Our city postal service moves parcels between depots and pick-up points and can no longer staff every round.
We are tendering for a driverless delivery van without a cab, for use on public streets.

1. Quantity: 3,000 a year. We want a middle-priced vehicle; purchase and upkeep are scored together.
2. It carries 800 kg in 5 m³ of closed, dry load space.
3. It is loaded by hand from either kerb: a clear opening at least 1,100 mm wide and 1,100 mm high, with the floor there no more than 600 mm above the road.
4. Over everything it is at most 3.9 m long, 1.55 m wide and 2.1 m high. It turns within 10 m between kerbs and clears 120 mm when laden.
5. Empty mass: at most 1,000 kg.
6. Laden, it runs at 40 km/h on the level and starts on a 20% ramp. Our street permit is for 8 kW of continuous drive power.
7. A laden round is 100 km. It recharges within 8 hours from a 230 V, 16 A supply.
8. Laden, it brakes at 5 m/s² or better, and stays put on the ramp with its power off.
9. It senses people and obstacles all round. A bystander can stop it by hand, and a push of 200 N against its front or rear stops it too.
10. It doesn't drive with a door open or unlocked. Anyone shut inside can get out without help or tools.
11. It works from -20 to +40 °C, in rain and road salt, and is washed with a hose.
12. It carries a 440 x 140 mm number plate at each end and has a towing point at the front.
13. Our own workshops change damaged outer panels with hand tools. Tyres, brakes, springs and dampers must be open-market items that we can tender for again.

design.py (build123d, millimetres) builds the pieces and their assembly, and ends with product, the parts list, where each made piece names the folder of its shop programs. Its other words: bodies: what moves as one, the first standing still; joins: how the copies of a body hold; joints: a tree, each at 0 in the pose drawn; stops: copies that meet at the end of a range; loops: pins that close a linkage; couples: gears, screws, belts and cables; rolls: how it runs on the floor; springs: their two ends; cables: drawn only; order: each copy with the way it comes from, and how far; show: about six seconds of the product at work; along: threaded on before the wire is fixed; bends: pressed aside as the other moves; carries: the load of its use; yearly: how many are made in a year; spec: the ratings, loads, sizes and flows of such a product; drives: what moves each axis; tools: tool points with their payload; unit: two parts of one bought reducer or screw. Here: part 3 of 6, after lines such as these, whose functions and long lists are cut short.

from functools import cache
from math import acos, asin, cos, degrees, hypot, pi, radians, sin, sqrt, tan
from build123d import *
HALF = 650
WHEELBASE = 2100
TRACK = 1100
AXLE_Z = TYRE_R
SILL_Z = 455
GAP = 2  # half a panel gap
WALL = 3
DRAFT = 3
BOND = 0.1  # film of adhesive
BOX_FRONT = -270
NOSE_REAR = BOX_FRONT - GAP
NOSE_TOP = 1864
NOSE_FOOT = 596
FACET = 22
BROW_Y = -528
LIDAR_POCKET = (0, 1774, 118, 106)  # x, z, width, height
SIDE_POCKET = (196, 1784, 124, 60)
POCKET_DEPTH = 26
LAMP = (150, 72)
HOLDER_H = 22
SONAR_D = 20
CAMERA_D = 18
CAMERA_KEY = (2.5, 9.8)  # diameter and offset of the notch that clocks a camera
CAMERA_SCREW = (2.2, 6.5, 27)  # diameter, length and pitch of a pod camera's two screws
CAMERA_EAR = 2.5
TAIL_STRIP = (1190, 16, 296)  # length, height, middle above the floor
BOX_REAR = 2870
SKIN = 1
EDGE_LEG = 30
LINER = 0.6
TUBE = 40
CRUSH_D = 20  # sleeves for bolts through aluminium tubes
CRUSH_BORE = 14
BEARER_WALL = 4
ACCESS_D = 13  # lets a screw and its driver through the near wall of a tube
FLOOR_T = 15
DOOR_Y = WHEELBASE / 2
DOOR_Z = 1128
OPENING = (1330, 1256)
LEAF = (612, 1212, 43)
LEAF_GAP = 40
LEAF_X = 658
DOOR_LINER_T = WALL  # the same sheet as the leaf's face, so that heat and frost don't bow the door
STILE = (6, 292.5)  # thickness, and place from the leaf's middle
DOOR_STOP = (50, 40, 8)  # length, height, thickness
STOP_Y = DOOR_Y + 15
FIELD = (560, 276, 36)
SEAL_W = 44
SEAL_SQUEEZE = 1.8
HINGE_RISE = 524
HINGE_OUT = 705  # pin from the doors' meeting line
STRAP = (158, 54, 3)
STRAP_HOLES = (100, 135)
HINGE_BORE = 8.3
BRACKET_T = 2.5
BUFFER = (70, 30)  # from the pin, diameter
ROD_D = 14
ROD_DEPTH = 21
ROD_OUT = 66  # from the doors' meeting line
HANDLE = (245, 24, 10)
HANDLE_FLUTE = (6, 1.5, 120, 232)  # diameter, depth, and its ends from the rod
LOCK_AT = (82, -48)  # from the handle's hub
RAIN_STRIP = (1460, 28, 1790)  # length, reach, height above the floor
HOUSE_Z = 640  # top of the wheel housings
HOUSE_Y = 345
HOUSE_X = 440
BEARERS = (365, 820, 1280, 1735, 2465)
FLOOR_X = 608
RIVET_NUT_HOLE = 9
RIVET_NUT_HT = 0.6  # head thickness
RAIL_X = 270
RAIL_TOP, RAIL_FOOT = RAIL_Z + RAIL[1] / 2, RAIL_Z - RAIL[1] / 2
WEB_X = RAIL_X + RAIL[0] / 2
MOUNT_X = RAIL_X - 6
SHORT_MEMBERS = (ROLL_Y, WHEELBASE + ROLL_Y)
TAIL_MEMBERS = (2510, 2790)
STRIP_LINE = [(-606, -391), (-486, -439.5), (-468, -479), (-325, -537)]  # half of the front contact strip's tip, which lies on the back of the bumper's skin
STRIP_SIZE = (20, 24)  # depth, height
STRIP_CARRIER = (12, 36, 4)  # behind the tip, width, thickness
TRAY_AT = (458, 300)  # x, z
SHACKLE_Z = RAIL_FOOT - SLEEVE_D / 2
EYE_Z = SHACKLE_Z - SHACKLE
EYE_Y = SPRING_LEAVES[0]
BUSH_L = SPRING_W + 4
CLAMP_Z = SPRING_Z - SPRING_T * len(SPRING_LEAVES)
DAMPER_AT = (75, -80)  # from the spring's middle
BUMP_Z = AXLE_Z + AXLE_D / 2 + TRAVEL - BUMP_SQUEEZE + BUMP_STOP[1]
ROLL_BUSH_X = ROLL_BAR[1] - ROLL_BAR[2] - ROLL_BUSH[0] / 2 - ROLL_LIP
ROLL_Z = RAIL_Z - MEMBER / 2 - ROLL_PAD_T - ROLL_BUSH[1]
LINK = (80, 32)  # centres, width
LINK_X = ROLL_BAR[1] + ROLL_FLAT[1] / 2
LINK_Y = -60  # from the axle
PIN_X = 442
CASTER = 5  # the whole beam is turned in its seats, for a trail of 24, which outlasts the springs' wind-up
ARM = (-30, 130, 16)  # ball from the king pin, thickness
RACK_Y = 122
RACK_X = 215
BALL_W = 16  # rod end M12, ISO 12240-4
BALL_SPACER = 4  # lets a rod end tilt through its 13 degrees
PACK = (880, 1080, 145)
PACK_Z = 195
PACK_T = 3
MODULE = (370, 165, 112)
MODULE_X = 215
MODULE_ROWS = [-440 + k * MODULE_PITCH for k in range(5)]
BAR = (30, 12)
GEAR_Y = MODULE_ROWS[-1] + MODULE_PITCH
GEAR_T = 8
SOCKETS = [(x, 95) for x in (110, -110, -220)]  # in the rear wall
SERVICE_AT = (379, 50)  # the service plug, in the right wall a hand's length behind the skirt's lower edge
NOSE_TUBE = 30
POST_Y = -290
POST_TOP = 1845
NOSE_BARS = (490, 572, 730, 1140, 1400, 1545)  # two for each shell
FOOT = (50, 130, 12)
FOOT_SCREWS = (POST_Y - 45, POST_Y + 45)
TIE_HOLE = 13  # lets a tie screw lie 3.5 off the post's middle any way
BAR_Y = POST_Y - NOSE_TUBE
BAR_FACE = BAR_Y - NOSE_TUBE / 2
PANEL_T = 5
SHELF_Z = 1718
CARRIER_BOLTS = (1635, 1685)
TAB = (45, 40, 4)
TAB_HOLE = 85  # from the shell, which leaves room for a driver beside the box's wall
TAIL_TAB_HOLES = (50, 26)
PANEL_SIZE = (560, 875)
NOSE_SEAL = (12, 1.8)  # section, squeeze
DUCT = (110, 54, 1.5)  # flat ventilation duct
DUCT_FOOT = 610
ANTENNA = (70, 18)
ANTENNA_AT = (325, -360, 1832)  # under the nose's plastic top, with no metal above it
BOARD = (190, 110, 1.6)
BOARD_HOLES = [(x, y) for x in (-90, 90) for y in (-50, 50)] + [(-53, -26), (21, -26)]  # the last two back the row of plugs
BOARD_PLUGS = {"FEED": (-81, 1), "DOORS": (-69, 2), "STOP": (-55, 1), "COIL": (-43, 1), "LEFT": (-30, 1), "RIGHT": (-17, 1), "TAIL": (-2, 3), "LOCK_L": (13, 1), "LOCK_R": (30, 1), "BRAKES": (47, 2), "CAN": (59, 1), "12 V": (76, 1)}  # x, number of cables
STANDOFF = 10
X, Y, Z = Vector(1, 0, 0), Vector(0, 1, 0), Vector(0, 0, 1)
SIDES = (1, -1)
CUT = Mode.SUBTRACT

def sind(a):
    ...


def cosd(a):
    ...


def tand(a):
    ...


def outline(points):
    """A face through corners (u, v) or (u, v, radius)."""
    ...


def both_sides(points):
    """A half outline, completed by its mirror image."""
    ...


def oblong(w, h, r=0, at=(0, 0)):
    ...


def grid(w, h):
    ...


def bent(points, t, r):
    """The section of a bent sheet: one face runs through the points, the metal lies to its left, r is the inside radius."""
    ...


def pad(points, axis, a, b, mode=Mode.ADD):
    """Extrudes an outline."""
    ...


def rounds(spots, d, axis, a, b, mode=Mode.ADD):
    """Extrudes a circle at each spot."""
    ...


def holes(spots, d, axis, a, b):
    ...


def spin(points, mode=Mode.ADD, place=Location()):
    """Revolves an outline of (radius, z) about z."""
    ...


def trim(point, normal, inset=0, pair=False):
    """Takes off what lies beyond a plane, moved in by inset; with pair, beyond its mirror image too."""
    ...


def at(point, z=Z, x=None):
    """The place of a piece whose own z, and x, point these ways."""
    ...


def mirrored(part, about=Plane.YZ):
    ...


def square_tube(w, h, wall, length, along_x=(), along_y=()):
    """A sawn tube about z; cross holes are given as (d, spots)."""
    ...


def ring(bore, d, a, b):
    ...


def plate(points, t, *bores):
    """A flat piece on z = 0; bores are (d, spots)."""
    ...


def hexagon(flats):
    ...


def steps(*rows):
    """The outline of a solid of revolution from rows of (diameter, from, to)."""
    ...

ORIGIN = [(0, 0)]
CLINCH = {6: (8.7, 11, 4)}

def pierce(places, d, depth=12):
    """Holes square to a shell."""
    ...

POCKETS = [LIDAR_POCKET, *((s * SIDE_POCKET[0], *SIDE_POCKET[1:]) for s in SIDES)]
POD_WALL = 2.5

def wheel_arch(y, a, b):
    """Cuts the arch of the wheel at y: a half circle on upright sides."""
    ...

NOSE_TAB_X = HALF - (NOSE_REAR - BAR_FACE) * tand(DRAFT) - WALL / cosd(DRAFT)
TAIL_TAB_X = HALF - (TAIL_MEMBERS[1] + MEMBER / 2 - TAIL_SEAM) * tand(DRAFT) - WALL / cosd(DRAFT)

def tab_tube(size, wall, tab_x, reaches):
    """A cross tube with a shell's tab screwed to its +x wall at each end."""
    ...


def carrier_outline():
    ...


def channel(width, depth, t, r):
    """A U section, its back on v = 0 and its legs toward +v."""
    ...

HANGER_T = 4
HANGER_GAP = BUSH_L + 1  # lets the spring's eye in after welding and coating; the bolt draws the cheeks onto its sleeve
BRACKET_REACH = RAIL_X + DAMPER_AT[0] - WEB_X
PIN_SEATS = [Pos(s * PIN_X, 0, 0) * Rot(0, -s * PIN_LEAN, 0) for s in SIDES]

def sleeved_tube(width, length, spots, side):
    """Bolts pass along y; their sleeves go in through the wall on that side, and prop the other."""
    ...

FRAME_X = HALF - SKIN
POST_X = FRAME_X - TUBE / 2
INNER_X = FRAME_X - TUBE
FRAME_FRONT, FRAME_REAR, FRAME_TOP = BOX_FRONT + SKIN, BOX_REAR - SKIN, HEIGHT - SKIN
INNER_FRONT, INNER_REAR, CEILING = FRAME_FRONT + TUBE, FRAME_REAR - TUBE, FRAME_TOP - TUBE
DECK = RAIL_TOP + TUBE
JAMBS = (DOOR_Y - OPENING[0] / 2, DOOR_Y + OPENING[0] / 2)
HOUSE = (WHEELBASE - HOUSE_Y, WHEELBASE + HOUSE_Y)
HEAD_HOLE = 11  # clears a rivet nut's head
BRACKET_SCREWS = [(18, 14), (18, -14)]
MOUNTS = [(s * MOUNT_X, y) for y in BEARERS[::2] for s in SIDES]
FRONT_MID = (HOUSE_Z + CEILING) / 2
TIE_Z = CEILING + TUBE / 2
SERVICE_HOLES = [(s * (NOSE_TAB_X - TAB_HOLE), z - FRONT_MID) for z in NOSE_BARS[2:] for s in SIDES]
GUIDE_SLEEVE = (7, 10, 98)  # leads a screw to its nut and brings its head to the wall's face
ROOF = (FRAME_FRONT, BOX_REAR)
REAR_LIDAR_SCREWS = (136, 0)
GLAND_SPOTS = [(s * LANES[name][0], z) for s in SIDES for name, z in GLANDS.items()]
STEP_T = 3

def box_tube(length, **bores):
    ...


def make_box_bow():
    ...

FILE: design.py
def make_rear_bow():
    """The rear lidar is screwed to it."""
    with BuildPart() as bow:
        add(make_box_bow())
        holes(grid(*REAR_LIDAR_SCREWS[::-1]), RIVET_NUT_HOLE, "x", 0, TUBE)
    return bow.part


def make_box_leg():
    """Stands on a foot of the nose frame, and carries the box's front overhang."""
    return box_tube(HOUSE_Z - TUBE - RAIL_TOP - FOOT[2])


def make_floor_bearer():
    return sleeved_tube(TUBE, 2 * INNER_X, grid(0, 2 * MOUNT_X), -1)


def make_crush_sleeve():
    return ring(CRUSH_BORE, CRUSH_D, BEARER_WALL - TUBE, 0)


def make_door_sill():
    return box_tube(OPENING[0] + 2 * TUBE)


def make_tail_sill():
    return box_tube(FRAME_REAR - HOUSE[1])

def make_door_header():
    """The cam switch is screwed to its underside; the same piece serves both sides of the van."""
    across = LEAF_X - ROD_DEPTH + SWITCH_AT[1] - POST_X
    with BuildPart() as header:
        add(box_tube(OPENING[0]))
        holes([(s * across, SWITCH_AT[0] + u - ROD_OUT) for s in SIDES for u, _ in SWITCH_SCREWS], SWITCH_PILOT, "y", -TUBE, 0)
    return header.part


def make_front_post():
    return box_tube(CEILING - HOUSE_Z + TUBE)


def make_rear_post():
    return box_tube(CEILING - DECK)


def make_door_post():
    off = (OPENING[0] + TUBE) / 2 - HINGE_OUT
    return box_tube(CEILING - DECK, along_y=[(RIVET_NUT_HOLE, [(off + u, DOOR_Z + s * HINGE_RISE + v - (CEILING + DECK) / 2) for s in SIDES for u, v in BRACKET_SCREWS])])


def make_front_step():
    with BuildPart() as step:
        pad(bent([(HOUSE_Y, RAIL_TOP - HOUSE_Z), (HOUSE_Y, 0), (INNER_FRONT, 0)], STEP_T, 4), "x", -FRAME_X, FRAME_X)
        holes([(x, z - HOUSE_Z) for x, z in GLAND_SPOTS], 12.5, "y", HOUSE_Y - STEP_T, HOUSE_Y)
    return step.part


def make_wheel_liner():
    with BuildPart() as liner:
        pad(bent([(0, RAIL_TOP + 8 - HOUSE_Z), (0, 0), (-30, 0)], 1.5, 2), "y", -280, 280)
    return liner.part


def make_wheel_housing():
    """Its top is z = 0, its inner wall x = 0."""
    drop, wide, t = RAIL_TOP - HOUSE_Z, FRAME_X - HOUSE_X, 2
    with BuildPart() as housing:
        pad(bent(both_sides([(HOUSE_Y, drop), (HOUSE_Y, 0)]), t, t), "x", 2 * t, wide)
        pad(bent([(wide, 0), (0, 0), (0, drop)], t, t), "y", 2 * t - HOUSE_Y, HOUSE_Y - 2 * t)
    return housing.part


# bay: its two spans, in the order of the axes across it
BAYS = {
    "Front": ((-INNER_X, INNER_X), (HOUSE_Z, CEILING)),
    "Rear": ((-INNER_X, INNER_X), (DECK, CEILING)),
    "Fore side": ((INNER_FRONT, HOUSE_Y), (HOUSE_Z, CEILING)),
    "Aft side": ((HOUSE[0], INNER_REAR), (HOUSE_Z, CEILING)),
    "Low side": ((HOUSE[1], INNER_REAR), (DECK, HOUSE_Z)),
    "Fore roof": ((-INNER_X, INNER_X), (INNER_FRONT, HOUSE_Y)),
    "Mid roof": ((-INNER_X, INNER_X), JAMBS),
    "Aft roof": ((-INNER_X, INNER_X), (HOUSE[0], INNER_REAR)),
}


def bay_size(bay):
    return [b - a for a, b in BAYS[bay]]


def core(bay, *bores):
    return plate(oblong(*bay_size(bay)), TUBE - LINER, *bores)


def liner(bay, *bores):
    return plate(oblong(*(v - 4 for v in bay_size(bay)), 3), LINER, *bores)


def make_wall_plug():
    with BuildPart() as plug:
        spin([(0, -TUBE - 4), (ACCESS_D / 2 - 1, -TUBE - 4), (ACCESS_D / 2 + 0.25, -TUBE - 2), (ACCESS_D / 2 + 0.25, 0), (9, 0), (9, 2, 1), (0, 2)])
        holes(ORIGIN, GUIDE_SLEEVE[1], "z", -TUBE - 4, 2)
    return plug.part


def make_guide_sleeve():
    return ring(*GUIDE_SLEEVE[:2], 0, GUIDE_SLEEVE[2])


def make_front_core():
    return core("Front", (ACCESS_D, SERVICE_HOLES))


def make_front_liner():
    return liner("Front", (ACCESS_D, SERVICE_HOLES))


def make_rear_core():
    return core("Rear")


def make_rear_liner():
    return liner("Rear")


def make_fore_side_core():
    return core("Fore side")


def make_fore_side_liner():
    return liner("Fore side")


def make_aft_side_core():
    return core("Aft side")


def make_aft_side_liner():
    return liner("Aft side")


def make_low_side_core():
    return core("Low side")


def make_low_side_liner():
    return liner("Low side")


def make_fore_roof_core():
    return core("Fore roof")


def make_fore_roof_liner():
    return liner("Fore roof")


def make_mid_roof_core():
    return core("Mid roof")


def make_mid_roof_liner():
    return liner("Mid roof")


def make_aft_roof_core():
    return core("Aft roof")


def make_aft_roof_liner():
    return liner("Aft roof")


def make_side_skin():
    with BuildPart() as skin:
        pad([(BOX_FRONT, SILL_Z), (BOX_REAR, SILL_Z), (BOX_REAR, FRAME_TOP - 2), (BOX_FRONT, FRAME_TOP - 2)], "x", -SKIN / 2, SKIN / 2)
        pad(oblong(*OPENING, 3, (DOOR_Y, DOOR_Z)), "x", -SKIN, SKIN, CUT)
        for y in (0, WHEELBASE):
            wheel_arch(y, -SKIN, SKIN)
        holes([(DOOR_Y + e * (HINGE_OUT - u), DOOR_Z + s * HINGE_RISE + v) for e in SIDES for s in SIDES for u, v in BRACKET_SCREWS], HEAD_HOLE, "x", -SKIN, SKIN)
    return skin.part


def make_roof_skin():
    return plate(oblong(2 * FRAME_X, ROOF[1] - ROOF[0], 3), SKIN)


def make_roof_edge():
    with BuildPart() as angle:
        pad(bent([(0, -EDGE_LEG), (0, 0), (-EDGE_LEG, 0)], SKIN, 1.5), "y", (ROOF[0] - ROOF[1]) / 2, (ROOF[1] - ROOF[0]) / 2)
    return angle.part


def make_front_skin():
    """It stands above the roof, and so closes the back of the nose."""
    return plate(both_sides([(FRAME_X, HOUSE_Z - TUBE - FRONT_MID, 3), (FRAME_X, NOSE_TOP - FRONT_MID, 11)]), SKIN, (ACCESS_D, SERVICE_HOLES), (HEAD_HOLE, [(s * MOUNT_X, TIE_Z - FRONT_MID) for s in SIDES]))


def make_nose_seal():
    """Stuck on the front skin; the shells slide over it."""
    size, squeeze = NOSE_SEAL
    x, top, foot = HALF - WALL + squeeze, NOSE_TOP - WALL + squeeze, HOUSE_Z - TUBE
    with BuildPart() as strip:
        pad(both_sides([(x, foot), (x, top, size - 1)]), "y", BOX_FRONT - size, BOX_FRONT)
        pad(both_sides([(x - size, foot), (x - size, top - size, 2)]), "y", BOX_FRONT - size, BOX_FRONT, CUT)
    return strip.part


def make_rear_skin():
    return plate(oblong(2 * FRAME_X, FRAME_TOP - SILL_Z, 3), SKIN, (HEAD_HOLE, [(x, DECK - (TUBE + FRAME_TOP + SILL_Z) / 2) for x, _ in grid(*REAR_LIDAR_SCREWS)]))


# The joints round the floor boards are filled with sealant, which is not drawn
FRONT_FLOOR = both_sides([(FLOOR_X, INNER_FRONT + 1), (FLOOR_X, HOUSE_Y - 7)])
FLOOR_NOTCH = (INNER_X - DOOR_STOP[2] - 1, DOOR_Y - ROD_OUT - 25, STOP_Y + DOOR_STOP[0] / 2 + 8)  # round the lower cam's swing and the door stop
MID_FLOOR = both_sides([(FLOOR_X, HOUSE_Y + 1), (FLOOR_X, FLOOR_NOTCH[1] - 10), (*FLOOR_NOTCH[:2], 8), (*FLOOR_NOTCH[::2], 8), (FLOOR_X, FLOOR_NOTCH[2] + 10), (FLOOR_X, BEARERS[3] - 1)])
REAR_FLOOR = both_sides([(HOUSE_X - 2, BEARERS[3]), (HOUSE_X - 2, HOUSE[1] + 4, 7), (FLOOR_X, HOUSE[1] + 4), (FLOOR_X, INNER_REAR - 1)])
BOLT_WELL = 32


def make_front_floor():
    return plate(FRONT_FLOOR, FLOOR_T)


def make_mid_floor():
    return plate(MID_FLOOR, FLOOR_T, (BOLT_WELL, MOUNTS[:4]))


def make_rear_floor():
    return plate(REAR_FLOOR, FLOOR_T, (BOLT_WELL, MOUNTS[4:]))


def profile(points, length):
    """A length of extruded section about z."""
    with BuildPart() as part:
        pad(points, "z", -length / 2, length / 2)
    return part.part


def make_rain_strip():
    reach = RAIN_STRIP[1]
    return profile([(0, 0), (2, 0), (2, 10, 1), (reach - 2, 6, 2), (reach - 2, 0), (reach, 0), (reach, 8, 4), (2, 12, 1), (2, 24), (0, 24)], RAIN_STRIP[0])


# Doors: about the middle of a leaf's outer face, z outward, x toward the other leaf

LEAF_OFF = (LEAF[0] + LEAF_GAP) / 2
PROUD = LEAF_X - HALF
HINGE_AT = (LEAF_OFF - HINGE_OUT, STRAP[2] + HINGE_BORE / 2)
STRAP_SCREWS = [(HINGE_AT[0] + u, s * HINGE_RISE) for s in SIDES for u in STRAP_HOLES]
ROD_X = LEAF_OFF - ROD_OUT
LOCK_X = ROD_X - LOCK_AT[0]
LOCK_SCREWS = [(0, -24), (0, 46)]
LOCK_LEAD = (0, 22)
LOCK_LEAD_D = 8
KNOB_D = 20  # frees the lever from inside the box
LOCK_BORES = [(5.5, LOCK_SCREWS), (KNOB_D + 1, ORIGIN), (LOCK_LEAD_D, [LOCK_LEAD])]
LOCK_HOLES = [(d, [(LOCK_X + u, LOCK_AT[1] + v) for u, v in spots]) for d, spots in LOCK_BORES]
LOCK_BACK = FIELD[2] - LEAF[2] - DOOR_LINER_T
GUIDE_D = 18
GUIDE_HOLE = GUIDE_D + 0.25
ROD_BORE = ROD_D + 0.25
BOSS_D = 24
ROD_PIN = (5, 22)  # ISO 8752
CAM_T = 10
CAM_Y = LEAF[1] / 2 + 7.2
KEEPER = (36, 15, 8)
KEEPER_AT = (15, ROD_DEPTH - PROUD - SKIN - KEEPER[2])  # its near edge and its inner face, from the rod
GUIDE_L = 495
ROD_FLOAT = 0.55  # each way
KEEP_PIN = CAM_Y - GUIDE_L - 2 * ROD_FLOAT - ROD_PIN[0] / 2  # under the upper guide, which so locates the rod both ways
ROD_PINS = (-CAM_Y - CAM_T / 2, 0, CAM_Y + CAM_T / 2)
BUSH_LENGTH = 110  # the two lower guides, between which inside lever and brake lie
CAM_REACH = 26
INSIDE_LEVER = (65, 52, 235)  # reach, angle to the leaf when latched, place below the handle
BRAKE_Y = 480  # the rod's friction clamp, below the handle
BRAKE_SCREW = 14  # inward from the rod
BRAKE_FOOT = STILE[1] - STILE[0] / 2 - ROD_X
BRAKE_SPRING = (1.8, 11, 17)  # wire, outer diameter, fitted length; 24 long when free, it presses with 190 N
SMALL_WASHER = (6.4, 12, 1.6)  # ISO 7089 M6
CORE_EDGE = 4 - STILE[1]
CORE_WIDTHS = (530, 476)  # the narrow one leaves room for the inside lever
CORE_Y = 325
CAM_SWITCH = (30, 15, 15)
CAM_GAP = 2  # set by the switch's slots; 3.4 is assured on the cam's tip
SWITCH_AT = (CAM_REACH + CAM_GAP + CAM_SWITCH[0] / 2, -4.5)  # from the rod
SWITCH_SCREWS = [(-3, 0), (8, 0)]
SWITCH_SCREW = (2.9, 16, 11)  # diameter, length, height of its seat
SWITCH_PILOT = 2.4


@cache
def leaf_form(inset):
    w, h, deep = LEAF
    fw, fh, sunk = FIELD
    ring_at = lambda z, gx, gy, size, r: Plane.XY.offset(z) * outline(oblong(size[0] + 2 * gx, size[1] + 2 * gy, r))
    with BuildPart() as form:
        grow = (deep + 20) * tand(DRAFT) - inset
        extrude(ring_at(-deep - 20, grow, grow, (w, h), 15 + grow), deep + 20 - inset, dir=Z, taper=DRAFT)
        loft([ring_at(z, z * tand(10) + inset / cosd(10), z * tand(30) + inset / cosd(30), (fw, fh), 0) for z in (-sunk - inset, 2)], ruled=True, mode=CUT)
        fillet(form.faces().sort_by(Axis.Z)[-1].edges(), 10 - inset)
    return form.part


def make_rear_leaf():
    with BuildPart() as leaf:
        add(leaf_form(0))
        trim((0, 0, 3 * BOND - LEAF[2]), -Z)
        add(leaf_form(WALL), mode=CUT)
        holes(STRAP_SCREWS, HEAD_HOLE, "z", -WALL, 0)
    return leaf.part


def make_left_front_leaf():
    with BuildPart() as leaf:
        add(make_rear_leaf())
        holes([(ROD_X, -ROD_DEPTH)], GUIDE_HOLE, "y", -LEAF[1], LEAF[1])
        for d, spots in LOCK_HOLES:
            holes(spots, d, "z", -LEAF[2], -FIELD[2])
    return leaf.part


def make_right_front_leaf():
    return mirrored(make_left_front_leaf(), Plane.XZ)


def make_door_rail():
    """z runs toward the other leaf, x outward."""
    return box_tube(LEAF[0] - 16, along_x=[(RIVET_NUT_HOLE, [(0, HINGE_AT[0] + u) for u in STRAP_HOLES])], along_y=[(GUIDE_HOLE, [(WALL + TUBE / 2 - ROD_DEPTH, ROD_X)])])


def make_door_stile():
    """Two close the rails to a frame, which keeps the leaf's long edges straight on their seals."""
    with BuildPart() as stile:
        pad(oblong(STILE[0], TUBE), "y", TUBE / 2 - HINGE_RISE, HINGE_RISE - TUBE / 2)
        holes([(s * BRAKE_Y, WALL + TUBE / 2 - ROD_DEPTH - BRAKE_SCREW) for s in SIDES], CLINCH[6][0], "x", -STILE[0], STILE[0])
    return stile.part


def leaf_core(width):
    return plate(oblong(width, 350, at=(CORE_EDGE + width / 2, 0)), TUBE)


def make_door_core():
    return leaf_core(CORE_WIDTHS[0])


def make_lock_core():
    return leaf_core(CORE_WIDTHS[1])


DOOR_LINER = oblong(LEAF[0] + 4, LEAF[1] + 4, 17)


def make_front_door_liner():
    """Its slot passes straight over the latched inside lever."""
    reach, angle, below = INSIDE_LEVER
    tip = round(reach * cosd(angle)) + 4
    with BuildPart() as liner:
        add(plate(DOOR_LINER, DOOR_LINER_T, *LOCK_HOLES))
        pad(oblong(reach + tip, CAM_T + 4, 2, (ROD_X + (tip - reach) / 2, -below)), "z", 0, DOOR_LINER_T, CUT)
    return liner.part


def make_rear_door_liner():
    return plate(DOOR_LINER, DOOR_LINER_T)


def make_lock_plate():
    """Fills the room between the field and the liner, so that the lock's screws clamp solid."""
    return plate(oblong(150, 200, 8, (0, -LOCK_AT[1])), LEAF[2] - FIELD[2] - WALL, *LOCK_BORES[:2], (LOCK_LEAD_D + 4, [LOCK_LEAD]))


def seal(width, length):
    """x points away from the leaf's edge, y outward. The lip stands clear of the wall, and presses on it with the bead under its edge."""
    edge = lambda y: (-y * tand(DRAFT), y)
    return profile([(-2, -3), (-0.3, -7), edge(-9.5), edge(-11), (4, -11), (4, 0.5 - PROUD), (width - 8, 0.5 - PROUD), (width - 6, -PROUD - SEAL_SQUEEZE), (width - 2, -PROUD - SEAL_SQUEEZE), (width, -PROUD), (width, -4, 2)], length)


def make_hinge_seal():
    return seal(SEAL_W, LEAF[1] + 2 * SEAL_W)


def make_end_seal():
    return seal(SEAL_W, LEAF[0])


def make_middle_seal():
    return seal(LEAF_GAP, LEAF[1] + 2 * SEAL_W)


MEETING_L = OPENING[1] - 8
MEETING_BACK = INNER_X - LEAF_X
MEETING_TOE = LEAF_GAP + 14
MEETING_NOTCH = (22, LEAF[1] / 2 + 2, 7)  # from the leaf's edge, from its middle, radius: the inner flange swings past keepers and cam switch


def meeting_profile():
    edge = lambda y, t=0: (t - y * tand(DRAFT), y)
    heel = MEETING_BACK + 2.5
    return profile([edge(-PROUD), (*edge(MEETING_BACK), 1), (MEETING_TOE, MEETING_BACK), (MEETING_TOE, heel), (*edge(heel, 2.5), 1), (*edge(-PROUD - 2.5, 2.5), 1), (32, -PROUD - 2.5), (32, -PROUD)], MEETING_L)


def make_meeting_strip():
    """One flange is the seat of the middle seal. The other lies behind the front leaf and its ends lie on the door stops,
    so that the cams hold both leaves between keepers and stops."""
    x, z, r = MEETING_NOTCH
    with BuildPart() as strip:
        add(meeting_profile())
        for s in SIDES:
            pad([(x, s * z, r), (2 * MEETING_TOE, s * z), (2 * MEETING_TOE, s * MEETING_L), (x, s * MEETING_L)], "y", MEETING_BACK, MEETING_BACK + 3, CUT)
    return strip.part


def make_door_stop():
    return profile(oblong(*DOOR_STOP[:0:-1]), DOOR_STOP[0])


def nut_spacer(wall):
    """Fills the hole in a skin or leaf, so that the screw clamps on the rivet nut's head."""
    return ring(6.4, 10, 0, wall - RIVET_NUT_HT)


def make_hinge_strap():
    """Along x; its end is curled round the pin."""
    reach, width, t = STRAP
    with BuildPart() as strap:
        rounds(ORIGIN, HINGE_BORE + 2 * t, "y", -width / 2, width / 2)
        holes(ORIGIN, HINGE_BORE, "y", -width, width)
        pad(oblong(20, 20, at=(10, -10)), "y", -width, width, CUT)
        pad([(0, -width / 2), (reach, -width / 2, 6), (reach, width / 2, 6), (0, width / 2)], "z", -HINGE_BORE / 2, -HINGE_BORE / 2 - t)
        holes([(u, 0) for u in STRAP_HOLES], 6.6, "z", -10, 0)
    return strap.part


BRACKET_W = STRAP[1] + 0.6 + 2 * BRACKET_T


def make_hinge_bracket():
    """On the wall, under the pin."""
    pin = PROUD + HINGE_AT[1]
    with BuildPart() as bracket:
        pad(channel(BRACKET_W, pin + 12, BRACKET_T, BRACKET_T), "x", -14, 27)
        pad([(-14, -1), (27, -1), (27, pin - 2, 3), (9, pin + 12, 8), (-14, pin + 12, 10)], "y", -40, 40, Mode.INTERSECT)
        pad([(0, -20), (0, 20), (-BUFFER[0] - 20, 20, 6), (-BUFFER[0] - 20, -20, 6)], "z", 0, BRACKET_T)
        holes([(0, pin)], HINGE_BORE, "y", -40, 40)
        holes(BRACKET_SCREWS, 6.6, "z", 0, BRACKET_T)
    return bracket.part


def door_buffer(swing):
    """Its magnet's head tilts to lie flat on the steel strap of the open leaf, and holds it there."""
    strap = Vector(sind(swing), 0, -cosd(swing))
    with BuildPart() as buffer:
        spin(steps((BUFFER[1] + 4, 0, 4), (BUFFER[1], 4, 40)))
        trim((BUFFER[0], 0, PROUD + HINGE_AT[1] - BRACKET_T), strap, -HINGE_BORE / 2)
    return buffer.part


def make_lock_rod():
    with BuildPart() as rod:
        rounds(ORIGIN, ROD_D, "z", -CAM_Y - CAM_T - 1, CAM_Y + CAM_T + 1)
        holes([(0, z) for z in (*ROD_PINS, KEEP_PIN, -KEEP_PIN, INSIDE_LEVER[2], -INSIDE_LEVER[2])], ROD_PIN[0], "y", -ROD_D, ROD_D)
    return rod.part


def make_rod_guide():
    return ring(ROD_D + 0.4, GUIDE_D, -GUIDE_L, 0)


PIN_TURN = 55  # the cross pins' angle to the lever
PIN_PLANE = Plane((0, 0, 0), x_dir=Y, z_dir=(cosd(PIN_TURN), 0, sind(PIN_TURN)))


def make_rod_bush():
    return ring(ROD_D + 0.4, GUIDE_D, -BUSH_LENGTH, 0)


def rod_clamp(bore):
    r, tail, slit = BOSS_D / 2, -BRAKE_SCREW - 7, 8
    with BuildPart() as clamp:
        pad([(-r, tail, 2), (BRAKE_FOOT, tail, 1), (BRAKE_FOOT, tail + 14, 1), (r, tail + 14, 4), (r, r, r), (-r, r, r)], "y", -CAM_T / 2, CAM_T / 2)
        holes(ORIGIN, bore, "y", -CAM_T, CAM_T)
        pad(oblong(slit, -tail, at=(0, tail / 2)), "y", -CAM_T, CAM_T, CUT)
    return clamp.part


def make_rod_brake():
    """A sprung screw draws it onto the stile and round the rod: with 1.2 N m of drag the handle stays wherever it is let go."""
    with BuildPart() as brake:
        add(rod_clamp(ROD_D))
        holes([(0, -BRAKE_SCREW)], 6.2, "x", -BOSS_D, BRAKE_FOOT)
    return brake.part


def make_inside_lever():
    """Stands through the liner. Once the lock's knob is turned, 20 N on it swing the cams off their keepers."""
    reach, angle, _ = INSIDE_LEVER
    with BuildPart() as lever:
        rounds(ORIGIN, BOSS_D, "y", -CAM_T / 2, CAM_T / 2)
        pad(oblong(reach, 10, 4, (reach / 2, 0)), Plane((0, 0, 0), x_dir=(cosd(angle), 0, -sind(angle)), z_dir=Y), -CAM_T / 2, CAM_T / 2)
        holes(ORIGIN, ROD_BORE, "y", -CAM_T, CAM_T)
        holes(ORIGIN, ROD_PIN[0], PIN_PLANE, -BOSS_D, BOSS_D)
    return lever.part


def make_lock_cam():
    """Its finger swings against the back of the keeper and levers the leaf onto its seals."""
    face = KEEPER_AT[1] - 0.05
    with BuildPart() as cam:
        rounds(ORIGIN, BOSS_D, "y", -CAM_T / 2, CAM_T / 2)
        pad([(0, -11), (CAM_REACH, -11, 2), (CAM_REACH, face - 2.5, 2), (CAM_REACH - 6, face, 6), (0, face)], "y", -CAM_T / 2, CAM_T / 2)
        holes(ORIGIN, ROD_BORE, "y", -CAM_T, CAM_T)
        holes(ORIGIN, ROD_PIN[0], PIN_PLANE, -BOSS_D, BOSS_D)
    return cam.part


def make_cam_keeper():
    return profile(oblong(KEEPER[1], KEEPER[2]), KEEPER[0])


GRIP_Z = 4  # the lever's underside, from the rod


def handle_forging():
    """The crank in the lever clears the field's rim when it is thrown open."""
    (reach, wide, t), r = HANDLE, BOSS_D / 2
    hub = [(r, -r, r), (r, r, r), (-r * tand(30), r, r), (-r * tand(30) - (2 * r - t) * tand(30), t - r, 3)]
    lever = [(-35, t - r, 8), (-61, GRIP_Z + t, 16), (-reach, GRIP_Z + t, 3), (-reach, GRIP_Z + 3, 3), (-110, GRIP_Z, 100), (-64, GRIP_Z, 8), (-38, -r, 16)]
    with BuildPart() as forging:
        extrude(Plane.XZ * outline(hub + lever), wide / 2, both=True, taper=DRAFT)
    return forging.part


def make_door_handle():
    d, deep, near, far = HANDLE_FLUTE
    with BuildPart() as handle:
        add(handle_forging())
        spin([(0, near - d / 2), (d / 2, near - d / 2, d / 2), (d / 2, far + d / 2, d / 2), (0, far + d / 2)], CUT, at((0, 0, GRIP_Z + HANDLE[2] - deep + d / 2), -X, Z))
        holes(ORIGIN, ROD_BORE, "y", -HANDLE[1], HANDLE[1])
        holes(ORIGIN, ROD_PIN[0], PIN_PLANE, -BOSS_D, BOSS_D)
    return handle.part


LOCK_H = FIELD[2] - ROD_DEPTH + GRIP_Z


def lock_barrel(play):
    return steps((14 + 2 * play, -1, 4 - play), (20 + 2 * play, 4 - play, 10 + play), (14 + 2 * play, 10 + play, LOCK_H + HANDLE[2] + 2))


def make_lock_case():
    with BuildPart() as case:
        pad(oblong(30, 96, 6, (0, 12)), "z", 0, LOCK_H)
        spin(lock_barrel(0.05), CUT)
        holes(LOCK_SCREWS, 5, "z", 0, 12)
    return case.part


def make_lock_tongue():
    under = LOCK_H + HANDLE[2] + 1
    with BuildPart() as tongue:
        spin(lock_barrel(0))
        pad(oblong(24, 68, 11, (0, 22)), "z", under, under + 6)
        rounds(ORIGIN, 16, "z", under, under + 8)
        pad(oblong(2, 9), "z", under + 4, under + 8, CUT)  # keyway
        rounds(ORIGIN, KNOB_D, "z", LOCK_BACK - 18, -0.5)
        for s in SIDES:
            pad([(s * 3, under), (s * 13, under), (s * 13, under + 4.5)], "y", 10, 60, CUT)  # the ramp draws the lever home
            pad(oblong(10, KNOB_D, at=(s * 8, 0)), "z", LOCK_BACK - 18, LOCK_BACK - 3, CUT)
    return tongue.part


def make_door_switch():
    return plate(oblong(50, 14, 3), 12)


def make_cam_switch():
    """Sees the upper cam's finger only where it lies behind its keeper."""
    (length, wide, high), (d, _, seat) = CAM_SWITCH, SWITCH_SCREW
    with BuildPart() as switch:
        pad(oblong(length, wide, 1), "z", 0, high)
        for spot in SWITCH_SCREWS:
            for across, floor in ((d + 0.3, 0), (2 * d + 0.2, seat)):
                pad(oblong(across + 4, across, across / 2, spot), "z", floor, high, CUT)
    return switch.part


def make_door_magnet():
    return plate(oblong(50, 14, 3), 5)


# Nose frame and electrics

POST_FOOT = RAIL_TOP + FOOT[2]
PANEL_Z = NOSE_BARS[-1] + 5 - PANEL_SIZE[1] / 2
CARRIER_Y = POST_Y - NOSE_TUBE / 2 - RIVET_NUT_HT
LIDAR_GAP = 5  # to the bezel
LIDAR_GASKET_T = 8  # the pockets' rims sink 3 into the sponge, which takes up the tolerances of frame and shell
LIDAR_LAND = 3  # a lidar's face reaches this far beyond its pocket
LIDAR_Y = BROW_Y + POCKET_DEPTH + LIDAR_GAP
LIDAR_SCREWS = [(-30, 45), (30, 45)]
CABLE_WAYS = [(p[0], -50) for p in POCKETS]
WAY_D = 25
CARRIER_SHEET = 4
CARRIER_BEND = 5
CARRIER_LIP = (240, 24)  # half length and depth of the shelf's two lips
CARRIER_CHEEK = MOUNT_X + 22
CARRIER_EDGE = 16  # from the bolts to the edges of their tabs
BOARD_AT = (-150, -55)
COVER = (BOARD[0] + 20, BOARD[1] + 20, 42)
COVER_RIM = oblong(COVER[0] + 42, COVER[1] + 16, 8)
COVER_GAP = 2  # its bosses stand on the panel, and the gasket is squeezed by a third
ENTRY = (170, 34, 8)  # width, height and thickness of the cables' seal, which faces down
PLUG_HIGH = 18
COVER_SCREWS = grid(COVER[0] + 22, BOARD[1])
EAR_T = 4

# unit: what it is screwed to, where, its size, and whether it has four ears or two
UNITS = {
    "Driving computer": ("panel", (0, 160), (360, 210, 80), 4),
    "Network switch": ("panel", (-150, 365), (140, 80, 36), 2),
    "Navigation unit": ("panel", (150, 365), (120, 80, 40), 2),
    "Fuse box": ("panel", (150, -70), (150, 90, 55), 2),
    "Brake actuator": ("panel", (140, -300), (170, 150, 110), 4),
    "Auxiliary battery": ("panel", (-140, -335), (200, 165, 125), 4),
    "Parking controller": ("panel", (364, -190), (76, 110, 45), 2),
    "Sounder": ("panel", (364, -30), (76, 76, 50), 2),
    "Bay fan": ("panel", (480, 400), (120, 120, 49), 2),
    "Main contactor": ("pack", (200, 0), (60, 66, 72), 2),
    "Return contactor": ("pack", (-290, 0), (60, 66, 72), 2),
    "Main fuse": ("pack", (330, 0), (84, 40, 44), 2),
    "Precharge unit": ("pack", (85, 0), (60, 40, 34), 2),
    "Battery manager": ("pack", (-130, 0), (130, 90, 30), 2),
    "Motor controller": ("tray", (0, 0), (170, 180, 80), 4),
    "Charger": ("tray", (0, 0), (170, 180, 110), 4),
}


def ears(name):
    (w, d, _), count = UNITS[name][2:]
    return grid(w + 18, (d - 30) * (count == 4))


TRAY_HOLES = [p[::-1] for p in ears("Charger")]
PORT = (12, 15)  # how far a socket stands out, and its height


def unit_holes(host):
    return [(u[1][0] + x, u[1][1] + y) for name, u in UNITS.items() if u[0] == host for x, y in ears(name)]


def unit(name, fins=0, fans=()):
    """A sealed case on its ears, with keyed sockets toward -y and +y."""
    w, d, h = UNITS[name][2]
    with BuildPart() as case:
        pad(oblong(w, d, 6), "z", 0, h)
        pad(oblong(w + 34, d - 12, 5), "z", 0, EAR_T)
        holes(ears(name), 5.5, "z", 0, EAR_T)
        pad(oblong(0.6 * w, 18, 3, (0, PORT[1])), "y", -d / 2 - PORT[0], d / 2 + PORT[0])
        for k in range(fins):
            pad(oblong((w - 30) / fins - 5, d, at=((k + 0.5 - fins / 2) * (w - 30) / fins, 0)), "z", h - 18, h, CUT)
        for x in fans:
            pad(oblong(92, 92, 6, (x, 0)), "z", h, h + 25)
            for r in range(18, 44, 7):  # finger guard
                spin([(r, h), (r + 5, h), (r + 5, h + 25), (r, h + 25)], CUT, Pos(x, 0))
    return case.part


def make_brake_actuator():
    w, d, h = UNITS["Brake actuator"][2]
    with BuildPart() as actuator:
        add(unit("Brake actuator"))
        trim((0, 0, 44), Z)  # valve block and controller
        rounds([(-32, h - 36)], 72, "x", -w / 2 + 4, w / 2 - 30)  # motor and ball screw
        rounds([(38, 58)], 40, "x", -w / 2 + 4, w / 2 - 4)  # tandem master cylinder
        pad(oblong(110, 56, 12, (0, 66)), "y", 52, 120)  # reservoir
        rounds([(0, 66)], 40, "y", 120, 134)
    return actuator.part


def make_sounder():
    h = UNITS["Sounder"][2][2]
    with BuildPart() as sounder:
        add(unit("Sounder"))
        for r in range(6, 30, 7):  # grille
            spin([(r, h - 3), (r + 4, h - 3), (r + 4, h), (r, h)], CUT)
    return sounder.part


def make_bay_fan():
    """Takes the warm air from the top of the nose and blows it down the duct."""
    (w, d, h), (wide, deep, t) = UNITS["Bay fan"][2], DUCT
    middle = (0, deep / 2 - PANEL_T)
    with BuildPart() as fan:
        pad(both_sides([(w / 2, -d / 2, 3), (w / 2, d / 2, 50)]), "z", 0, h)
        pad(oblong(w + 34, 20, 5), "z", 0, EAR_T)
        holes(ears("Bay fan"), 5.5, "z", 0, EAR_T)
        pad(oblong(wide - 2 * t - 0.4, deep - 2 * t - 0.4, 3, middle), "y", -d / 2 - 20, 2 - d / 2)
        pad(oblong(wide - 10, deep - 14, 3, middle), "y", -d / 2 - 20, 20, CUT)
        for r in range(18, 44, 7):  # finger guard
            spin([(r, h - 6), (r + 5, h - 6), (r + 5, h), (r, h)], CUT)
    return fan.part


DUCT_TOP = PANEL_Z + UNITS["Bay fan"][1][1] - UNITS["Bay fan"][2][1] / 2


def make_air_duct():
    return square_tube(*DUCT, DUCT_TOP - DUCT_FOOT)


SPLASH_LINE = [(NOSE_REAR, NOSE_FOOT + GAP), *((BAR_Y + NOSE_TUBE / 2, NOSE_BARS[0] + e * NOSE_TUBE / 2) for e in SIDES), (-338, 390), (-338, 260)]  # clears the tyre at full lock and bump


def make_left_splash_shield():
    """Keeps the front tyre's spray out of the nose. The bumper's screws are reached through it."""
    a, b = (Vector(NOSE_TAB_X - TAB_HOLE, *p) for p in SPLASH_LINE[:2])
    with BuildPart() as shield:
        pad(bent(SPLASH_LINE, SKIN, 2), "x", 310, 612)
        pierce([at(b + (a - b) * ((NOSE_BARS[1] - b.Z) / (a - b).Z), X.cross(a - b)), at((b.X, b.Y, NOSE_BARS[0]), Y)], 16)
    return shield.part


def make_right_splash_shield():
    return mirrored(make_left_splash_shield())


def make_nose_foot():
    return plate(oblong(*FOOT[:2], 6), FOOT[2], (12, [(0, y - POST_Y) for y in FOOT_SCREWS]))


def make_nose_post():
    mid = (POST_TOP + POST_FOOT) / 2
    with BuildPart() as post:
        add(square_tube(NOSE_TUBE, NOSE_TUBE, 3, POST_TOP - POST_FOOT, along_y=[(TIE_HOLE, [(0, TIE_Z - mid)])]))
        holes([(0, z - mid) for z in CARRIER_BOLTS], RIVET_NUT_HOLE, "y", -NOSE_TUBE, 0)
    return post.part


def make_nose_bar():
    return tab_tube(NOSE_TUBE, 2, NOSE_TAB_X, [TAB_HOLE])


def about_board(spots):
    return [(BOARD_AT[0] + x, BOARD_AT[1] + y) for x, y in spots]


def make_equipment_panel():
    w, h = (v / 2 for v in PANEL_SIZE)
    wing = [(w, -245, 8), (420, -245, 8), (420, 30, 8), (w, 30, 8)]  # for the parking controller and the sounder
    arm = [(w, 380, 8), (562, 380, 8), (562, 410, 4), (535, 410, 4), (535, h, 8)]  # for the fan
    with BuildPart() as panel:
        pad([(-w, h, 8), (-w, -h, 8), (w, -h, 8), *wing, *arm], "z", 0, PANEL_T)
        holes(unit_holes("panel") + about_board(COVER_SCREWS), 5, "z", 0, PANEL_T)
        holes(about_board(BOARD_HOLES), 3, "z", 0, PANEL_T)
        for host, spot, (w, d, _), count in UNITS.values():
            if host == "panel" and count == 4:
                pad(oblong(w - 30, d - 40, 10, spot), "z", 0, PANEL_T, CUT)
    return panel.part


def make_sensor_carrier():
    """Its shelf's top is z = 0, its back y = 0. Two lips stiffen the shelf, and a cheek at each end props it on a post."""
    t, r, (half, lip) = CARRIER_SHEET, CARRIER_BEND, CARRIER_LIP
    front, corner = LIDAR_Y + 8 - CARRIER_Y, t + r
    foot, head = CARRIER_BOLTS[0] - CARRIER_EDGE - SHELF_Z, CARRIER_BOLTS[1] + CARRIER_EDGE - SHELF_Z
    with BuildPart() as carrier:
        pad(bent(both_sides([(CARRIER_CHEEK, foot), (CARRIER_CHEEK, 0)]), t, r), "y", front + corner, -corner)
        pad([(-corner, 0), (front + corner, 0), (front + corner, -lip, r), (-corner - lip, foot, r), (-corner, foot)], "x", -CARRIER_CHEEK, CARRIER_CHEEK, Mode.INTERSECT)
        for s in SIDES:
            pad(bent([(s * CARRIER_CHEEK, -corner - t), (s * CARRIER_CHEEK, 0), (s * (MOUNT_X - CARRIER_EDGE), 0)][::s], t, r), "z", foot, head)
        pad(bent([(0, -lip), (0, 0), (front, 0), (front, -lip)], t, r), "x", -half, half)
        holes([(s * MOUNT_X, z - SHELF_Z) for s in SIDES for z in CARRIER_BOLTS], 6.6, "y", -CARRIER_SHEET, 0)
        holes([(p[0] + x, LIDAR_Y + y - CARRIER_Y) for p in POCKETS for x, y in LIDAR_SCREWS], 5.5, "z", -CARRIER_SHEET, 0)
        holes(CABLE_WAYS, WAY_D, "z", -CARRIER_SHEET, 0)
    return carrier.part

def tab(lean, screws):
    """Bonded to a shell at x = 0 and screwed to a tube's face at y = 0."""
    reach, high, t = TAB
    with BuildPart() as part:
        pad(bent([(-screws[0] - 14, -t), (-t * tand(lean), -t), ((reach - t) * tand(lean), reach - t)], t, t), "z", -high / 2, high / 2)
        holes([(-u, 0) for u in screws], CLINCH[6][0], "y", -t, 0)
    return part.part


def make_shell_tab():
    return tab(DRAFT, [TAB_HOLE])


def make_tail_tab():
    return tab(DRAFT, TAIL_TAB_HOLES)


SKIRT_TAB_HOLES = [HALF - WALL - TAIL_TAB_X + u for u in TAIL_TAB_HOLES]


def make_skirt_tab():
    return tab(0, SKIRT_TAB_HOLES)


def lidar(pocket, bulge, r):
    """Its foot is z = 0 and its front y = 0; the window bulges into the bezel's pocket."""
    _, z, w, h = pocket
    with BuildPart() as sensor:
        pad(both_sides([(w / 2 + LIDAR_LAND, 0), (w / 2 + LIDAR_LAND, 96, 4)]), "z", 0, z + h / 2 + LIDAR_LAND - SHELF_Z)
        pad([(-w / 2 + 10, 1), (-w / 2 + 10, -bulge, r), (w / 2 - 10, -bulge, r), (w / 2 - 10, 1)], "z", z - h / 2 + 9 - SHELF_Z, z + h / 2 - 9 - SHELF_Z)
        holes(LIDAR_SCREWS, 5, "z", 0, 12)
    return sensor.part


def make_front_lidar():
    with BuildPart() as sensor:
        add(lidar(LIDAR_POCKET, 10, 2))
        rounds([(0, 13.5)], 88, "z", *(LIDAR_POCKET[1] - SHELF_Z + s * (LIDAR_POCKET[3] / 2 - 9) for s in SIDES))
        holes(LIDAR_SCREWS, 5, "z", 0, 12)
    return sensor.part


def make_side_lidar():
    return lidar(SIDE_POCKET, 16.5, 11)


def lidar_gasket(pocket):
    """Stuck round a lidar's window, it shuts the back of the pocket, whose sloping floor drains forward."""
    w, h = pocket[2:]
    with BuildPart() as gasket:
        pad(oblong(w + 2 * LIDAR_LAND, h + 2 * LIDAR_LAND, 8), "z", 0, LIDAR_GASKET_T)
        pad(oblong(w - 19, h - 17, 1), "z", 0, LIDAR_GASKET_T, CUT)
    return gasket.part


def make_front_lidar_gasket():
    return lidar_gasket(LIDAR_POCKET)


def make_side_lidar_gasket():
    return lidar_gasket(SIDE_POCKET)


def make_rear_lidar():
    with BuildPart() as sensor:
        pad(oblong(110, 48, 6), "z", 0, 38)
        pad(both_sides([(45, 37), (45, 48, 10)]), "y", -17, 17)
        pad(oblong(REAR_LIDAR_SCREWS[0] + 18, 30, 6), "z", 0, EAR_T)
        holes(grid(*REAR_LIDAR_SCREWS), 6.6, "z", 0, EAR_T)
    return sensor.part


def make_antenna():
    with BuildPart() as puck:
        spin([(0, 0), (ANTENNA[0] / 2, 0), (ANTENNA[0] / 2, ANTENNA[1], 8), (0, ANTENNA[1])])
    return puck.part


def make_antenna_bracket():
    """About the antenna."""
    post, rear = MOUNT_X + NOSE_TUBE / 2 - ANTENNA_AT[0], POST_Y + NOSE_TUBE / 2 - 4 - ANTENNA_AT[1]
    return plate([(post, rear, 2), (post, -40, 20), (40, -40, 20), (40, 30, 20), (post + 20, rear, 6)], CARRIER_SHEET)


def grommet(hole, wall, bore=None):
    with BuildPart() as part:
        spin(steps((hole + 2.4, -wall - 1.5, -wall), (hole, -wall, 0), (hole + 4, 0, 1.5)))
        holes(ORIGIN, bore or 0.65 * hole, "z", -wall - 2, 2)
    return part.part


CAMERA_BODY = [(0, -17), (CAMERA_D / 2, -17), (CAMERA_D / 2, 0), (11.2, 0), (11.2, 4, 1), (8, 4), (5, 7, 6), (0, 7)]


def make_camera():
    with BuildPart() as camera:
        spin(CAMERA_BODY)
        rounds([(0, CAMERA_KEY[1])], CAMERA_KEY[0] - 0.1, "z", 0.5 - WALL, 0)
    return camera.part


def make_pod_camera():
    with BuildPart() as camera:
        spin(CAMERA_BODY)
        pad(oblong(CAMERA_SCREW[2] + 6, 9, 4), "z", 0, CAMERA_EAR)
        holes(grid(CAMERA_SCREW[2], 0), CAMERA_SCREW[0] + 0.2, "z", 0, CAMERA_EAR)
    return camera.part


def make_sonar():
    """The shell's outer face is z = 0."""
    with BuildPart() as sonar:
        spin(steps((22, -26, -WALL - 2), (30, -WALL - 2, -WALL), (SONAR_D, -WALL, 1), (15, 1, 1.6)))
    return sonar.part


LAMP_DEPTH = 34
LAMP_SCREWS = grid(30, 0)
LENSES = range(-44, 45, 22)
LAMP_FLOOR = -14
AIMING_SCREWS = [(-53, -14.5), (53, -14.5)]  # set the beam's height and side from in front
STIRRUP_T = 1.5


def lamp_case(floor):
    w, h = LAMP
    with BuildPart() as case:
        pad(oblong(w, h, 9), "z", 0, 5)
        pad(oblong(w - 15, h - 15, 9), "z", -LAMP_DEPTH, 0)
        pad(oblong(w - 32, h - 32, 4), "z", floor, 5, CUT)  # inside the light ring
        holes(LAMP_SCREWS, 5, "z", -LAMP_DEPTH, 12 - LAMP_DEPTH)
    return case.part


def make_tail_lamp():
    with BuildPart() as lamp:
        add(lamp_case(1))
        with Locations(*((x, 0, -8) for x in LENSES)):
            Sphere(12.5)
    return lamp.part


def make_headlamp():
    """The left one. Its rim lies on the slanted facet; its projectors stand in steps and look straight down the road."""
    ahead = (-sind(FACET), 0, cosd(FACET))
    with BuildPart() as lamp:
        add(lamp_case(LAMP_FLOOR))
        for x in LENSES:
            spin([(0, -18), (10, -18), (10, 0), (6, 4, 9), (0, 4)], place=at((x + 2, 0, -3), ahead))
        rounds(AIMING_SCREWS, 7, "z", LAMP_FLOOR, LAMP_FLOOR + 4)
        for u, v in AIMING_SCREWS:
            pad([(u + x, v + y) for x, y in hexagon(4)], "z", LAMP_FLOOR + 1, LAMP_FLOOR + 4, CUT)
    return lamp.part


def make_right_headlamp():
    return mirrored(make_headlamp())


def make_lamp_stirrup():
    with BuildPart() as stirrup:
        pad(channel(LAMP[1] - 4, LAMP_DEPTH + STIRRUP_T - WALL, STIRRUP_T, STIRRUP_T), "x", -25, 25)
        holes(LAMP_SCREWS, 5.5, "z", 0, STIRRUP_T)
    return stirrup.part


def lens(w, h, r, high=7):
    with BuildPart() as part:
        pad(oblong(w, h, r), "z", 0, high)
        fillet(part.faces().sort_by(Axis.Z)[-1].edges(), 2)
    return part.part


def make_contact_strip():
    """Its foot sits over the carrier's edge, and it follows the bumper round both corners.
    The bumper hangs by its flanks alone, so a push of 60 to 140 N on its face, plate or camera opens the strip."""
    (deep, high), t = STRIP_SIZE, STRIP_CARRIER[2]
    with BuildPart() as strip:
        pad(bent(both_sides(STRIP_LINE), deep, 15), "z", (t - high) / 2, (t + high) / 2)
        pad(carrier_outline(), "z", 0, t, CUT)
    return strip.part


def make_tail_strip():
    (length, high, _), deep = TAIL_STRIP, HOLDER_H + 14
    return profile([(0, -high / 2), (deep, -high / 2, 7), (deep, high / 2, 7), (0, high / 2)], length)


def make_chassis_board():
    return plate(oblong(*BOARD[:2]), BOARD[2], (3.2, BOARD_HOLES))


def make_standoff():
    with BuildPart() as standoff:
        pad(hexagon(5.5), "z", 0, STANDOFF)
        rounds(ORIGIN, 3, "z", -6, 0)
        holes(ORIGIN, 3, "z", STANDOFF - 7, STANDOFF)
    return standoff.part


def cover_form(inset):
    w, d, h = COVER
    with BuildPart() as form:
        extrude(outline(oblong(w - 2 * inset, d - 2 * inset, 10 - inset)), h - inset, dir=Z, taper=DRAFT)
        fillet(form.faces().sort_by(Axis.Z)[-1].edges(), 5 - inset)
    return form.part


def make_board_cover():
    with BuildPart() as cover:
        add(cover_form(0))
        pad(COVER_RIM, "z", 0, WALL)
        fillet(cover.faces().filter_by_position(Axis.Z, WALL - 0.01, WALL + 0.01)[0].inner_wires()[0].edges(), 1)
        rounds(COVER_SCREWS, 10, "z", -COVER_GAP, 0)
        add(cover_form(POD_WALL), mode=CUT)
        pad([(x, z - COVER_GAP, r) for x, z, r in entry_outline(0)], "y", -COVER[1], -BOARD[1] / 2, CUT)
        holes(COVER_SCREWS, 5.5, "z", -COVER_GAP, WALL)
    return cover.part


def make_cover_gasket():
    with BuildPart() as gasket:
        pad(COVER_RIM, "z", 0, 1.5 * COVER_GAP)
        pad(oblong(COVER[0] - 2 * POD_WALL, COVER[1] - 2 * POD_WALL, 8), "z", 0, 1.5 * COVER_GAP, CUT)
        pad(oblong(2 * entry_outline(1)[0][0], COVER[1], at=(0, -COVER[1] / 2)), "z", 0, 1.5 * COVER_GAP, CUT)
        holes(COVER_SCREWS, 10.5, "z", 0, 1.5 * COVER_GAP)
    return gasket.part


def entry_outline(squeeze):
    w, h = ENTRY[0] / 2 + squeeze, ENTRY[1] + squeeze
    return both_sides([(w + h * tand(5), 0, 0), (w, h, 4)])


def entry_x(name, k):
    """Where the k-th cable of a plug leaves the cover."""
    x, cables = BOARD_PLUGS[name]
    return x + 7 * (k - (cables - 1) / 2)


def make_entry_seal():
    """The cables are threaded through it before their plugs are fitted."""
    return plate(entry_outline(1), ENTRY[2], (4, [(entry_x(name, k), STANDOFF + PLUG_HIGH) for name, (_, cables) in BOARD_PLUGS.items() for k in range(cables)]))


STOP_STROKE = 4


def make_stop_switch():
    # The contact blocks, which clip on once it is in the panel, are drawn as a cylinder
    with BuildPart() as switch:
        spin(steps((20, -45, -13), (22, -13, 0), (29, 0, 4)))
        spin(steps((16.1, -8 - STOP_STROKE, -4), (12.1, -4, 4)), CUT)
    return switch.part


def key_barrel(play):
    return steps((14 + 2 * play, -9 - play, -5 + play), (10 + 2 * play, -5 + play, 3 - play), (19 + 2 * play, 3 - play, 9))


def make_key_switch():
    with BuildPart() as switch:
        spin(steps((20, -45, -13), (22, -13, 0), (30, 0, 9)))
        spin(key_barrel(0.05), CUT)
    return switch.part


def make_key_barrel():
    with BuildPart() as barrel:
        spin(key_barrel(0))
        pad(oblong(2, 9), "z", 4, 9, CUT)
    return barrel.part


def make_stop_head():
    with BuildPart() as head:
        spin([(0, -8), (8, -8), (8, -4), (6, -4), (6, 4 + STOP_STROKE), (17, 4 + STOP_STROKE), (17, 15, 3), (0, 17)])
    return head.part


# Where every copy stands

AXLES = (0, WHEELBASE)
CORNERS = [(s, y) for y in AXLES for s in SIDES]
SPRINGS = [Pos(s * RAIL_X, y, 0) for s, y in CORNERS]
PIVOTS = [(-EYE_Y, EYE_Z), (EYE_Y, EYE_Z), (EYE_Y, SHACKLE_Z)]
BUSHES = [at((s * RAIL_X, y + u, z), s * X) for s, y in CORNERS for u, z in PIVOTS]
CHEEKS = [gap / 2 + HANGER_T for _ in CORNERS for gap in (HANGER_GAP, BUSH_L, BUSH_L)]
DAMPERS = [Pos(s * (RAIL_X + DAMPER_AT[0]), y + DAMPER_AT[1], CLAMP_Z) for s, y in CORNERS]
BUMP_SEATS = [Pos(s * (WEB_X + BRACKET_REACH), y, BUMP_Z) for s, y in CORNERS]
FRONT_BEAM = Pos(0, 0, AXLE_Z) * Rot(-CASTER, 0, 0)
DRIVE = Pos(0, WHEELBASE, AXLE_Z)
WHEELS = [axle * at((s * TRACK / 2, 0, 0), s * X, -Y) for axle in (FRONT_BEAM, DRIVE) for s in SIDES]
FRONT, REAR = WHEELS[:2], WHEELS[2:]
KING_PINS = [FRONT_BEAM * seat for seat in PIN_SEATS]
BALL_Z = (ARM[2] + BALL_W) / 2 + BALL_SPACER
INNER_BALLS = [FRONT_BEAM * Pos(s * RACK_X, RACK_Y, BALL_Z) for s in SIDES]
OUTER_BALLS = [FRONT_BEAM * Pos(s * (PIN_X + ARM[0]), ARM[1], BALL_Z) for s in SIDES]
TIE_ENDS = [at(a.position, way := a.position - b.position, a.z_axis.direction.cross(way)) for ends in zip(INNER_BALLS, OUTER_BALLS) for a, b in (ends, ends[::-1])]
RACK = FRONT_BEAM * Pos(0, RACK_Y, 0)
ROLL_BARS = [Pos(0, y, ROLL_Z) for y in SHORT_MEMBERS]
ROLL_BUSHES = [bar * Pos(s * ROLL_BUSH_X, 0, 0) for bar in ROLL_BARS for s in SIDES]
LINKS = [at((s * LINK_X, y + LINK_Y, ROLL_Z), s * X) for s, y in CORNERS]
LINK_EYES = [(0, 0), (0, -LINK[0])]
BATTERY = Pos(0, DOOR_Y, PACK_Z)
BAR_TOP = PACK_T + BAR[1]
MODULES = [BATTERY * Pos(s * MODULE_X, y, BAR_TOP) * Rot(0, 0, 180 * k) for s in SIDES for k, y in enumerate(MODULE_ROWS)]
POLES = BATTERY * Pos(0, 0, BAR_TOP + MODULE[2])
PACK_SOCKETS = [BATTERY * at((x, PACK[1] / 2, z), Y) for x, z in SOCKETS]
SERVICE_PLUG = BATTERY * at((-PACK[0] / 2, *SERVICE_AT), -X)
TRAYS = [Pos(s * TRAY_AT[0], sum(TAIL_MEMBERS) / 2, TRAY_AT[1]) for s in SIDES]
PANEL = at((0, BAR_FACE - PANEL_T, PANEL_Z), -Y)
SWITCHGEAR = BATTERY * Pos(0, GEAR_Y, BAR_TOP + GEAR_T)
UNIT_AT = {name: {"panel": PANEL, "pack": SWITCHGEAR, "tray": TRAYS[name == "Charger"] * at((0, 0, PANEL_T), Z, Y if name == "Charger" else -Y)}[u[0]] * Pos(*u[1]) for name, u in UNITS.items()}
LEAVES = [at((s * LEAF_X, DOOR_Y - e * LEAF_OFF, DOOR_Z), s * X, e * Y) for e in SIDES for s in SIDES]
PINS = [leaf * Pos(HINGE_AT[0], v * HINGE_RISE, HINGE_AT[1]) for leaf in LEAVES for v in SIDES]
BRACKETS = [pin * Pos(0, 0, -PROUD - HINGE_AT[1]) for pin in PINS]
